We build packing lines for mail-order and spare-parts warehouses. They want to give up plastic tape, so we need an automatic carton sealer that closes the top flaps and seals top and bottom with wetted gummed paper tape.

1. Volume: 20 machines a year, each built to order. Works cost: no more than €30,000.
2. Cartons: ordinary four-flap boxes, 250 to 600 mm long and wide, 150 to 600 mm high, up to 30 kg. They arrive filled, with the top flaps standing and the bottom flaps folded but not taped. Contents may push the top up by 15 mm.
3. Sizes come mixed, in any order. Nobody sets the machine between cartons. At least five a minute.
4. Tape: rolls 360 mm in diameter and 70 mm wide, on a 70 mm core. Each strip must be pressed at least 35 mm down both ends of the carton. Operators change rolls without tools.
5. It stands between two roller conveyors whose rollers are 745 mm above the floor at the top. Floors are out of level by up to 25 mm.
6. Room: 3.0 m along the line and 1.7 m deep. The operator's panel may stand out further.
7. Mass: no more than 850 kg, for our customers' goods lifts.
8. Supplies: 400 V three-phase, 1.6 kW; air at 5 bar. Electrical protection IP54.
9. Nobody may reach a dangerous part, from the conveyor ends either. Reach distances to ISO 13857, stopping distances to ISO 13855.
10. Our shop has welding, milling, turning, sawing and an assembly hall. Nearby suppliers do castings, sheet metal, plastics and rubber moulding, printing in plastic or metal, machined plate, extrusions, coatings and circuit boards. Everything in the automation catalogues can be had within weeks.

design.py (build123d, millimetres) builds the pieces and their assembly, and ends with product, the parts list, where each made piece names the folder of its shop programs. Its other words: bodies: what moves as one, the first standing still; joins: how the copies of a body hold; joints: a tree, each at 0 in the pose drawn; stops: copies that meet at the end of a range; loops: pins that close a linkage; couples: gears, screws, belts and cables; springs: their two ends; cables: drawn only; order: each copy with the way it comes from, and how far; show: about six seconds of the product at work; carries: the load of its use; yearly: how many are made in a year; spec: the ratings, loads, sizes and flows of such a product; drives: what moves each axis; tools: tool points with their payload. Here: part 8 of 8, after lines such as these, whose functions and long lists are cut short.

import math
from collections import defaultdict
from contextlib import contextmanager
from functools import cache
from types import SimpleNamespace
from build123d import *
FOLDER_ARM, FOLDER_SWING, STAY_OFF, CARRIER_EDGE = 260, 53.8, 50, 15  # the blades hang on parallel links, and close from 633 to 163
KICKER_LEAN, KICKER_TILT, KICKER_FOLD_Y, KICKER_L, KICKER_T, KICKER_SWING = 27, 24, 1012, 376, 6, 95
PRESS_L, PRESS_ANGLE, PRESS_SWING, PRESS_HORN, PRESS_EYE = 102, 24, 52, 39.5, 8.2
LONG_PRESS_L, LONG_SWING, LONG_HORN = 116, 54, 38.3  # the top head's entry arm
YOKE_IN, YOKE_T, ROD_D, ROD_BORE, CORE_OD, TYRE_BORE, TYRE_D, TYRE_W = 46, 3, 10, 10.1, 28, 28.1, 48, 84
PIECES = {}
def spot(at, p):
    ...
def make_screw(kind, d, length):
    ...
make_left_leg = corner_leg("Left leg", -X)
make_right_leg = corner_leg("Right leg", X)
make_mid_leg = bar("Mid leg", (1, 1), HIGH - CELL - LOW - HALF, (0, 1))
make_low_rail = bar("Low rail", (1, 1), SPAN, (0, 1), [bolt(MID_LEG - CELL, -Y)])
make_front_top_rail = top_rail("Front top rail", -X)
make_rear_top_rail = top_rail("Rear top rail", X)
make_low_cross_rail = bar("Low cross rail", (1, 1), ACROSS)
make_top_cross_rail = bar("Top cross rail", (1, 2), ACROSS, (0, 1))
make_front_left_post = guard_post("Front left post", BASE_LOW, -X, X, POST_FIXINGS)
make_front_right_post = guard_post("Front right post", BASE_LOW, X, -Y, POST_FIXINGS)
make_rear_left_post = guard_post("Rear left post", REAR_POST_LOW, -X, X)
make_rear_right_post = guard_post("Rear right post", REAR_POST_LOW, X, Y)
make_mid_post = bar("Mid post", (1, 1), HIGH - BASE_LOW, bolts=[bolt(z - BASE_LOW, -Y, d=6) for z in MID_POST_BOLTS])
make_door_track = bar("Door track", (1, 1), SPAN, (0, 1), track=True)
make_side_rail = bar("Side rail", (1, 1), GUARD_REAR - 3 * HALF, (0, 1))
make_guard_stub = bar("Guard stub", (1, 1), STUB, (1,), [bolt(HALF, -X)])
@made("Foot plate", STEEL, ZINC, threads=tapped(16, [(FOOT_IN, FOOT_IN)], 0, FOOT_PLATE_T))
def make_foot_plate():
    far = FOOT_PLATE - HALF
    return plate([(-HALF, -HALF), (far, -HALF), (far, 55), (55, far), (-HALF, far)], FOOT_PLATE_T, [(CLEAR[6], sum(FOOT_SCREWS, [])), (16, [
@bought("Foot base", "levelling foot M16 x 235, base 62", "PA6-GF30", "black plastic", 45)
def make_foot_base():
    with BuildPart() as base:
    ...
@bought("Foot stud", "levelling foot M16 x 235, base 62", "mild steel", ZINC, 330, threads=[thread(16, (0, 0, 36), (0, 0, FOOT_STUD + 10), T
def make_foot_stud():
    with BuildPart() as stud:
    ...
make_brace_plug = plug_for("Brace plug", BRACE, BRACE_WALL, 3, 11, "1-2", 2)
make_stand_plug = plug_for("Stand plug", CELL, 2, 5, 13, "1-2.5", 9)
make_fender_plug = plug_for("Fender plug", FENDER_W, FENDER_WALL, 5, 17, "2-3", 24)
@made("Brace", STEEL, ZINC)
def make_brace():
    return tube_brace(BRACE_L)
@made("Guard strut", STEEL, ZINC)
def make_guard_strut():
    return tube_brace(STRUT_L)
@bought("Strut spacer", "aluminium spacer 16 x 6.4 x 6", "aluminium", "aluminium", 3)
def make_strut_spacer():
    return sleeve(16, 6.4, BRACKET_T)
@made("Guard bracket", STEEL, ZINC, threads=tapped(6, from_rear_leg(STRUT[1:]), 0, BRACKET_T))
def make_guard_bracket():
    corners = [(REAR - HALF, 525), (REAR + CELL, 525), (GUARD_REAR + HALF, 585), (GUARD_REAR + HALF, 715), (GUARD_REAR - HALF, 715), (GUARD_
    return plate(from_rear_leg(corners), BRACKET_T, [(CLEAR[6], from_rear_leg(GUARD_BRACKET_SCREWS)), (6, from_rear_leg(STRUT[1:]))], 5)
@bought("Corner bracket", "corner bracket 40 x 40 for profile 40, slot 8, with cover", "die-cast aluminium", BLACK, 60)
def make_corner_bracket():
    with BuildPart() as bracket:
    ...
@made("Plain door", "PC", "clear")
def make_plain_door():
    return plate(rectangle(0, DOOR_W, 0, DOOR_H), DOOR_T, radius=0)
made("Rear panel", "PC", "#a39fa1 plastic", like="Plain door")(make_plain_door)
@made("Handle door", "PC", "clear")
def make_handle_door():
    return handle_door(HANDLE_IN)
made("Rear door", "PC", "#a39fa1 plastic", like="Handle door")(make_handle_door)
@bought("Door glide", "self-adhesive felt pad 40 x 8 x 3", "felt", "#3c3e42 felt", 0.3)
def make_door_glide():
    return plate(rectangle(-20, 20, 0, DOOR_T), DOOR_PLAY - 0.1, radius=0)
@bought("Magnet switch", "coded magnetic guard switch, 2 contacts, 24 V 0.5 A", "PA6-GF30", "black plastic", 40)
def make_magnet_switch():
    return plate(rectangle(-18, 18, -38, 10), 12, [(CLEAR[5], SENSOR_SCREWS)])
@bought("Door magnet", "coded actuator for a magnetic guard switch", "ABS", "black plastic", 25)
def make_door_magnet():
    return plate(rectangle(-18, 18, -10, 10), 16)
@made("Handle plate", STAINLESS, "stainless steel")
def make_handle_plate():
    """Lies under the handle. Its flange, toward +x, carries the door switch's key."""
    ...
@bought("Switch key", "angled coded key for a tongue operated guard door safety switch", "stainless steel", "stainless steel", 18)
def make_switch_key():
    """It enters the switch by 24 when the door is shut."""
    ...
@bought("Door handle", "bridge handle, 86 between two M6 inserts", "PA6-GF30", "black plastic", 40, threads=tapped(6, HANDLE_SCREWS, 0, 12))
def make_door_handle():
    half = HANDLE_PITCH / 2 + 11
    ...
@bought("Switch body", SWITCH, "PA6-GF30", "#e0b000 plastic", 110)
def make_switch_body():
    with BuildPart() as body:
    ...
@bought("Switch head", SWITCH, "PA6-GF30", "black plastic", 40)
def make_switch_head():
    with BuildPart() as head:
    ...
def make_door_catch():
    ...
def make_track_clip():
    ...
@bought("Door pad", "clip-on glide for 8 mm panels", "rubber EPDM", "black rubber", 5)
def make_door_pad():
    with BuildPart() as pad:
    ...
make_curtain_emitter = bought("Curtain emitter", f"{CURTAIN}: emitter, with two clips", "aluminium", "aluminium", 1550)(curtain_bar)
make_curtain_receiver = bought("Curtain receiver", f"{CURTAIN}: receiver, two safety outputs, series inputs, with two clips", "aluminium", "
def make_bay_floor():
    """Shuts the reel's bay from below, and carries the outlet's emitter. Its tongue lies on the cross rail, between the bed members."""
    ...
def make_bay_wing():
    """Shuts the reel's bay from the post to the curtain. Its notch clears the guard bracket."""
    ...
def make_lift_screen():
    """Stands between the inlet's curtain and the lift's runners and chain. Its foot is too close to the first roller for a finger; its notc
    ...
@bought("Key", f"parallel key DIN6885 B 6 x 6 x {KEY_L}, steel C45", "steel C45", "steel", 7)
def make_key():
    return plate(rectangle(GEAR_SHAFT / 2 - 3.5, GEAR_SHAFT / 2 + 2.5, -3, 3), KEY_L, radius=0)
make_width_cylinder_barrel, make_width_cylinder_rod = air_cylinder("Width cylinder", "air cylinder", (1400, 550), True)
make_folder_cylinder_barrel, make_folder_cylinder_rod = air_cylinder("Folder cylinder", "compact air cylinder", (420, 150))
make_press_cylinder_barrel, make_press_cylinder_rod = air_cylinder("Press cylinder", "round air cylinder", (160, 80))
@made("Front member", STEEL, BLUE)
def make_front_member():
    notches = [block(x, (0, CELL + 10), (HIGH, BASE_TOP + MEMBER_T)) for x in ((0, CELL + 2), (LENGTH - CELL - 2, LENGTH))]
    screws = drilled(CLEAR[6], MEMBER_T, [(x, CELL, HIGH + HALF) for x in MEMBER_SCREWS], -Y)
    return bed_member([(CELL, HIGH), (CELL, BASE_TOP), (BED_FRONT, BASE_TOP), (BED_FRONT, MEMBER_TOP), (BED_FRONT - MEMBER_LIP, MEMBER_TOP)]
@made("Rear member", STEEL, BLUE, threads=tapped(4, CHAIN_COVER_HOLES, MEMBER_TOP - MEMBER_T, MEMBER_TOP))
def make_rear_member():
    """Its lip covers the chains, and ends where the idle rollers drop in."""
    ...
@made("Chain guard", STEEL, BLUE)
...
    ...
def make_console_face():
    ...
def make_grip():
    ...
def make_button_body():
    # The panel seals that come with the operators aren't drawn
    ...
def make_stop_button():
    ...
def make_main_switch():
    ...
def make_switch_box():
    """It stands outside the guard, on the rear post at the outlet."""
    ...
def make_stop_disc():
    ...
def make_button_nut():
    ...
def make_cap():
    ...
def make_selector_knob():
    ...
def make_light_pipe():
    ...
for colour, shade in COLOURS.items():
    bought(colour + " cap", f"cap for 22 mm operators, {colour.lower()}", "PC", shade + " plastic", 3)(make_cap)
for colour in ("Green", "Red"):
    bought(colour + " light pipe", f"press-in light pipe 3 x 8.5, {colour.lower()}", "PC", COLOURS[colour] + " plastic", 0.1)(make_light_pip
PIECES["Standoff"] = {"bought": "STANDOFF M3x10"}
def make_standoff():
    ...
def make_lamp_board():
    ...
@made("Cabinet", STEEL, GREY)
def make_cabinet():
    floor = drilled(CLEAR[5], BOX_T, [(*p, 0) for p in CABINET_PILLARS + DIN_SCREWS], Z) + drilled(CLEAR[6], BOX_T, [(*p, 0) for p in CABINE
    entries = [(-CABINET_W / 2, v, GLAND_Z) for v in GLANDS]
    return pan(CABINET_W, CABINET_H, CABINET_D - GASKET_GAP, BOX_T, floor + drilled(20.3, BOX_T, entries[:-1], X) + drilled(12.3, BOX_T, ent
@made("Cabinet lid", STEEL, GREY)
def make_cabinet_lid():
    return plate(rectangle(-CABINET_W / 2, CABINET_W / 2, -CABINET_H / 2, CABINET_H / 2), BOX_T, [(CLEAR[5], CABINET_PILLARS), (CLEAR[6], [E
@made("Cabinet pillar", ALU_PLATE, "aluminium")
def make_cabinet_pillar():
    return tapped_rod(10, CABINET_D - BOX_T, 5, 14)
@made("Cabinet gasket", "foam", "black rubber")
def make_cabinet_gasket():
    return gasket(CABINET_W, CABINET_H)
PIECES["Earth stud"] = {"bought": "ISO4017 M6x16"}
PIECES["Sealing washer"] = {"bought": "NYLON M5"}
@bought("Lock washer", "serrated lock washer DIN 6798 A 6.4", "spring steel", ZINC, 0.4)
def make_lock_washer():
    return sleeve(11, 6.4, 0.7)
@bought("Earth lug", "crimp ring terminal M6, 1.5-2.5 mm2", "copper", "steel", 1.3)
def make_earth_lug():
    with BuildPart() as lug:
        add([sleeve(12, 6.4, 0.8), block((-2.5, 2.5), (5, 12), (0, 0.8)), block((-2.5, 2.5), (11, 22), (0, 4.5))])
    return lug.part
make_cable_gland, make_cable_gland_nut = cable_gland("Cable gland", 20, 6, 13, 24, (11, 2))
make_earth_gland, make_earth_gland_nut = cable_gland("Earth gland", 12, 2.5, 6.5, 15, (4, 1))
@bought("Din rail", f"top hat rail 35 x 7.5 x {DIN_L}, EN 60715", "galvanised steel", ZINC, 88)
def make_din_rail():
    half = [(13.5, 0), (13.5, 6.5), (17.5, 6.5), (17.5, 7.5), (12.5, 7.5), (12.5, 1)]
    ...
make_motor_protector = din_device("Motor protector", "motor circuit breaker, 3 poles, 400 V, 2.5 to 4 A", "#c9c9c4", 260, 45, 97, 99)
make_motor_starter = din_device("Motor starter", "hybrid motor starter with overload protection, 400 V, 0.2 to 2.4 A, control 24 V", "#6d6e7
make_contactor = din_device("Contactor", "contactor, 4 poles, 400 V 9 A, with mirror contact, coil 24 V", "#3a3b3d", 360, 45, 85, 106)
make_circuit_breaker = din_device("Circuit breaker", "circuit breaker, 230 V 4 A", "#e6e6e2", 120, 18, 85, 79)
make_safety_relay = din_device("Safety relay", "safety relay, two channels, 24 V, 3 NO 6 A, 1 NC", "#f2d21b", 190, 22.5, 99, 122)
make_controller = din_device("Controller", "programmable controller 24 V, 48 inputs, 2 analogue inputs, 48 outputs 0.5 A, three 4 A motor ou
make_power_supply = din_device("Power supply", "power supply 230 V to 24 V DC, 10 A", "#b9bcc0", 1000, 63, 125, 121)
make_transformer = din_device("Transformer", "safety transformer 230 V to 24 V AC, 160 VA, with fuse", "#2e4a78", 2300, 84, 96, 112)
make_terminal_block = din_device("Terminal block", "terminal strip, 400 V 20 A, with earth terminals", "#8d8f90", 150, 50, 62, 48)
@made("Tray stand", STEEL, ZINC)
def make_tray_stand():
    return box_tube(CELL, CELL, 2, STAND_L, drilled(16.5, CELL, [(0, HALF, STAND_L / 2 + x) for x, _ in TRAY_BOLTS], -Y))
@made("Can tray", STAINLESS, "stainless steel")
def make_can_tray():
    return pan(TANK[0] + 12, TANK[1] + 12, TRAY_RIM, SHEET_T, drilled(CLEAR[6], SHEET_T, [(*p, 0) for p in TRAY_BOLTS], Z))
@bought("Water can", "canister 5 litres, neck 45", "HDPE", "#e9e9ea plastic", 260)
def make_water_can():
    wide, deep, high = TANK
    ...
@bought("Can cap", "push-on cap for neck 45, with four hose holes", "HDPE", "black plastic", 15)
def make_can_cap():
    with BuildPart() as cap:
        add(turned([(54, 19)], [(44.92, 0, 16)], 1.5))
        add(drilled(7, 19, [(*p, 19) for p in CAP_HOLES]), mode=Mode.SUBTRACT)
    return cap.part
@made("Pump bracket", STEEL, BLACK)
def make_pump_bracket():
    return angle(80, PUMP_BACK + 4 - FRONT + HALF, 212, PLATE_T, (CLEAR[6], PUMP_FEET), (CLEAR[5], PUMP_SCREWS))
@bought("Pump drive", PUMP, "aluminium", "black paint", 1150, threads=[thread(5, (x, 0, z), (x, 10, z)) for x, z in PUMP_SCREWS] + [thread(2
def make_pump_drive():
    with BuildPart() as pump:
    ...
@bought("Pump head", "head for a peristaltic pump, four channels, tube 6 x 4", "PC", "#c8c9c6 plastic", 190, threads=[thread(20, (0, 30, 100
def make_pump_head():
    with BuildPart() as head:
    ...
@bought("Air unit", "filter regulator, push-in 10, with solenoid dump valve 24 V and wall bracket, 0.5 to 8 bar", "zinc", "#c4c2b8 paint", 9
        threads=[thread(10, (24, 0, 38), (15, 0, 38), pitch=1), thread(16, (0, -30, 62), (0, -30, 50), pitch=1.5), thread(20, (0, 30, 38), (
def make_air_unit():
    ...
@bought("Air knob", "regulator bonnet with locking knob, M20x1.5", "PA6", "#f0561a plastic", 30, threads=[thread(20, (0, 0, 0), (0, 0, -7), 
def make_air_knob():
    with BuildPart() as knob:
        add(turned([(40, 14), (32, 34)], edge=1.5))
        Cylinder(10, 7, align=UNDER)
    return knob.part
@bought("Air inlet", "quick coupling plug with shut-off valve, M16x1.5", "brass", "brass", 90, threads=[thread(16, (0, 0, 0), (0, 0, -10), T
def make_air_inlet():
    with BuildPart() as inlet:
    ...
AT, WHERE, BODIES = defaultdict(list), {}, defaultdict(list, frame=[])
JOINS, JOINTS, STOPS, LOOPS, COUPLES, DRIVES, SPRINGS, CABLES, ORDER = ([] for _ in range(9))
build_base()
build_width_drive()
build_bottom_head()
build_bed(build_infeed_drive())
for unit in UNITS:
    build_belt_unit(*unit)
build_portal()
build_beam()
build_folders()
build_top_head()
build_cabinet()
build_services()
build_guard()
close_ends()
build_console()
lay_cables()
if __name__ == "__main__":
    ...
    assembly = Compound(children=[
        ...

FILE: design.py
        *[at * make_switch_box() for at in AT["Switch box"]],  # Switch box
        *[at * make_main_switch() for at in AT["Main switch"]],  # Main switch
        *[at * make_door_catch() for at in AT["Door catch"]],  # Door catch
        *[at * make_track_clip() for at in AT["Track clip"]],  # Track clip
        *[at * make_bay_floor() for at in AT["Bay floor"]],  # Bay floor
        *[at * make_bay_wing() for at in AT["Bay wing"]],  # Bay wing
        *[at * make_curtain_emitter() for at in AT["Curtain emitter"]],  # Curtain emitter
        *[at * make_curtain_receiver() for at in AT["Curtain receiver"]],  # Curtain receiver
        *[at * make_lift_screen() for at in AT["Lift screen"]],  # Lift screen
        *[at * make_wall_stay() for at in AT["Wall stay"]],  # Wall stay
        *[at * make_wall_plate() for at in AT["Wall plate"]],  # Wall plate
        *[at * make_wall_joint() for at in AT["Wall joint"]],  # Wall joint
        *[at * make_wall_elbow() for at in AT["Wall elbow"]],  # Wall elbow
        *[at * make_arm_tube() for at in AT["Arm tube"]],  # Arm tube
        *[at * make_screw("Set", 6, 12) for at in AT["Set screw M6x12"]],  # Set screw M6x12
        *[at * make_arm_elbow() for at in AT["Arm elbow"]],  # Arm elbow
        *[at * make_upright_tube() for at in AT["Upright tube"]],  # Upright tube
        *[at * make_coupling() for at in AT["Coupling"]],  # Coupling
        *[at * make_console_box() for at in AT["Console box"]],  # Console box
        *[at * make_box_pillar() for at in AT["Box pillar"]],  # Box pillar
        *[at * make_grip() for at in AT["Grip"]],  # Grip
        *[at * make_bezel() for at in AT["Bezel"]],  # Bezel
        *[at * make_console_gasket() for at in AT["Console gasket"]],  # Console gasket
        *[at * make_console_face() for at in AT["Console face"]],  # Console face
        *[at * make_standoff() for at in AT["Standoff"]],  # Standoff
        *[at * make_light_pipe() for at in AT["Green light pipe"]],  # Green light pipe

        *[at * make_light_pipe() for at in AT["Red light pipe"]],  # Red light pipe
        *[at * make_stop_disc() for at in AT["Stop disc"]],  # Stop disc
        *[at * make_stop_button() for at in AT["Stop button"]],  # Stop button
        *[at * make_button_body() for at in AT["Button body"]],  # Button body
        *[at * make_cap() for at in AT["Green cap"]],  # Green cap
        *[at * make_cap() for at in AT["Black cap"]],  # Black cap
        *[at * make_cap() for at in AT["Red cap"]],  # Red cap
        *[at * make_cap() for at in AT["Blue cap"]],  # Blue cap
        *[at * make_cap() for at in AT["Yellow cap"]],  # Yellow cap
        *[at * make_selector_knob() for at in AT["Selector knob"]],  # Selector knob
        *[at * make_cap() for at in AT["White cap"]],  # White cap
        *[at * make_button_nut() for at in AT["Button nut"]],  # Button nut
        *[at * make_lamp_board() for at in AT["Lamp board"]],  # Lamp board
        *[at * make_screw("Button", 3, 6) for at in AT["Button screw M3x6"]],  # Button screw M3x6
        *[at * make_screw("Button", 3, 8) for at in AT["Button screw M3x8"]],  # Button screw M3x8
    ])

def belts(degrees):
    return {"front belt": degrees, "rear belt": degrees}


CYCLE = [({**belts(180), "infeed": 720, "lift": 200, "carriage": 60}, 1.0),  # a carton comes in
         ({**belts(540), "infeed": 1440, "front unit": 150, "carton stop": 50}, 0.9),  # the belts centre it, and bring it up to the nose
         ({"lift": 60, "carriage": -150, "top feed": 360, "bottom feed": 360, "top brush": -345, "bottom brush": -345, "top dancer": 4, "top reel": 48, "bottom entry arm": -PRESS_SWING, "top exit arm": PRESS_SWING}, 0.8),
         ({"rear folder": KICKER_SWING}, 0.4),
         ({**belts(760), "carriage": -385}, 0.5),  # the finger holds the rear flap until the nose has it
         ({**belts(940), "carriage": -150}, 0.5),
         ({"front folder": FOLDER_SWING, "rear side folder": FOLDER_SWING, "rear folder": 0}, 0.5),
         ({**belts(1400), "top entry arm": LONG_SWING, "bottom entry arm": 0, "head float": 5, "top feed": 1080, "bottom feed": 1080, "top brush": -1035, "bottom brush": -1035, "top reel": 144}, 1.0),
         ({**belts(1580), "top exit arm": 0, "bottom exit arm": -PRESS_SWING, "top knife": 20, "bottom knife": 20, "head float": 0, "top dancer": 0}, 0.4),
         ({"front unit": 0, "lift": 0, "carriage": 0, "carton stop": 0, "front folder": 0, "rear side folder": 0, "top entry arm": 0, "bottom exit arm": 0, "top knife": 0, "bottom knife": 0}, 1.0)]

product = {
    "name": "Automatic carton sealer for gummed paper tape",
    "yearly": 20,
    "pieces": {name: PIECES[name] for name in AT},
    "bodies": BODIES, "joins": JOINS, "joints": JOINTS, "stops": STOPS, "loops": LOOPS, "couples": COUPLES, "drives": DRIVES, "springs": SPRINGS,
    "tools": [{"on": "Tyre-7", "at": list(spot(WHERE["Tyre-7"], (0, 0, TYRE_W / 2))), "payload_kg": 2}],
    # Rails: 400 V three-phase, 16 A, through the main switch; 24 V DC, 10 A, from the power supply; 24 V AC, 6.6 A, from the transformer; air at 5 bar.
    # Belt motors, 1.1 A each, and infeed motor, 0.6 A: behind the motor protector and the two contactors in series, a starter each, which the controller switches; three 4 x 1.5 cables.
    # Feed motors, 24 V 1.3 A (2.6 A at most) with their encoders, and the pump, 0.9 A: the controller's motor outputs, by the multicores to the two junction boxes.
    # Heaters, 2.1 A each: 24 V AC through their thermostats and thermal fuses, in the same multicores.
    # Valve terminals and the lift's rod lock, 1 W a coil: controller outputs, from the junction boxes. The rod lock grips when it is vented.
    # The controller's motor and valve outputs get their 24 V through the fourth poles of both contactors.
    # Photocells, reed switches and the two position transducers: controller inputs, from the junction boxes. Console buttons and lamp board: one multicore through the support arm.
    # The carton's height is its side flap's top, which a cell on the carriage finds, less half its width; the lift creeps the last 20 mm to it, and locks.
    # The stop button, by its own two-channel cable, and the chain of three tongue and three magnet switches end on the safety relay, which drops both contactors and, by its own cable, the dump valve.
    # Light curtains, 0.3 A a pair at 24 V DC, ahead of the contactors: a cable from each receiver to the safety relay. Their two safety outputs, in series, feed both channels of that chain.
    # A curtain mutes only the beams under one unbroken shadow, 250 to 600 wide and centred on the seam; any other broken beam stops the machine until it is reset at the console.
    # The belt motors' spring brakes, 0.1 A each, are wired across the motors' terminals, and grip when a starter or contactor drops.
    # Cabinet, lid and frame each have an earth lead to the terminal block; the motors are earthed through their cables.
    "cables": CABLES,
    "order": ORDER,
    "show": [{"move": move, "seconds": seconds} for move, seconds in CYCLE],
    "carries": [{"on": ["Long roller-3", "Long roller-4", "Long roller-5"], "newtons": 300}],  # a carton of 30 kg
    "spec": {"grams": 765000, "volts": 400, "watts": 1600, "ip": 54, "hot": {"Heater-1": 80, "Heater-2": 80}},
}
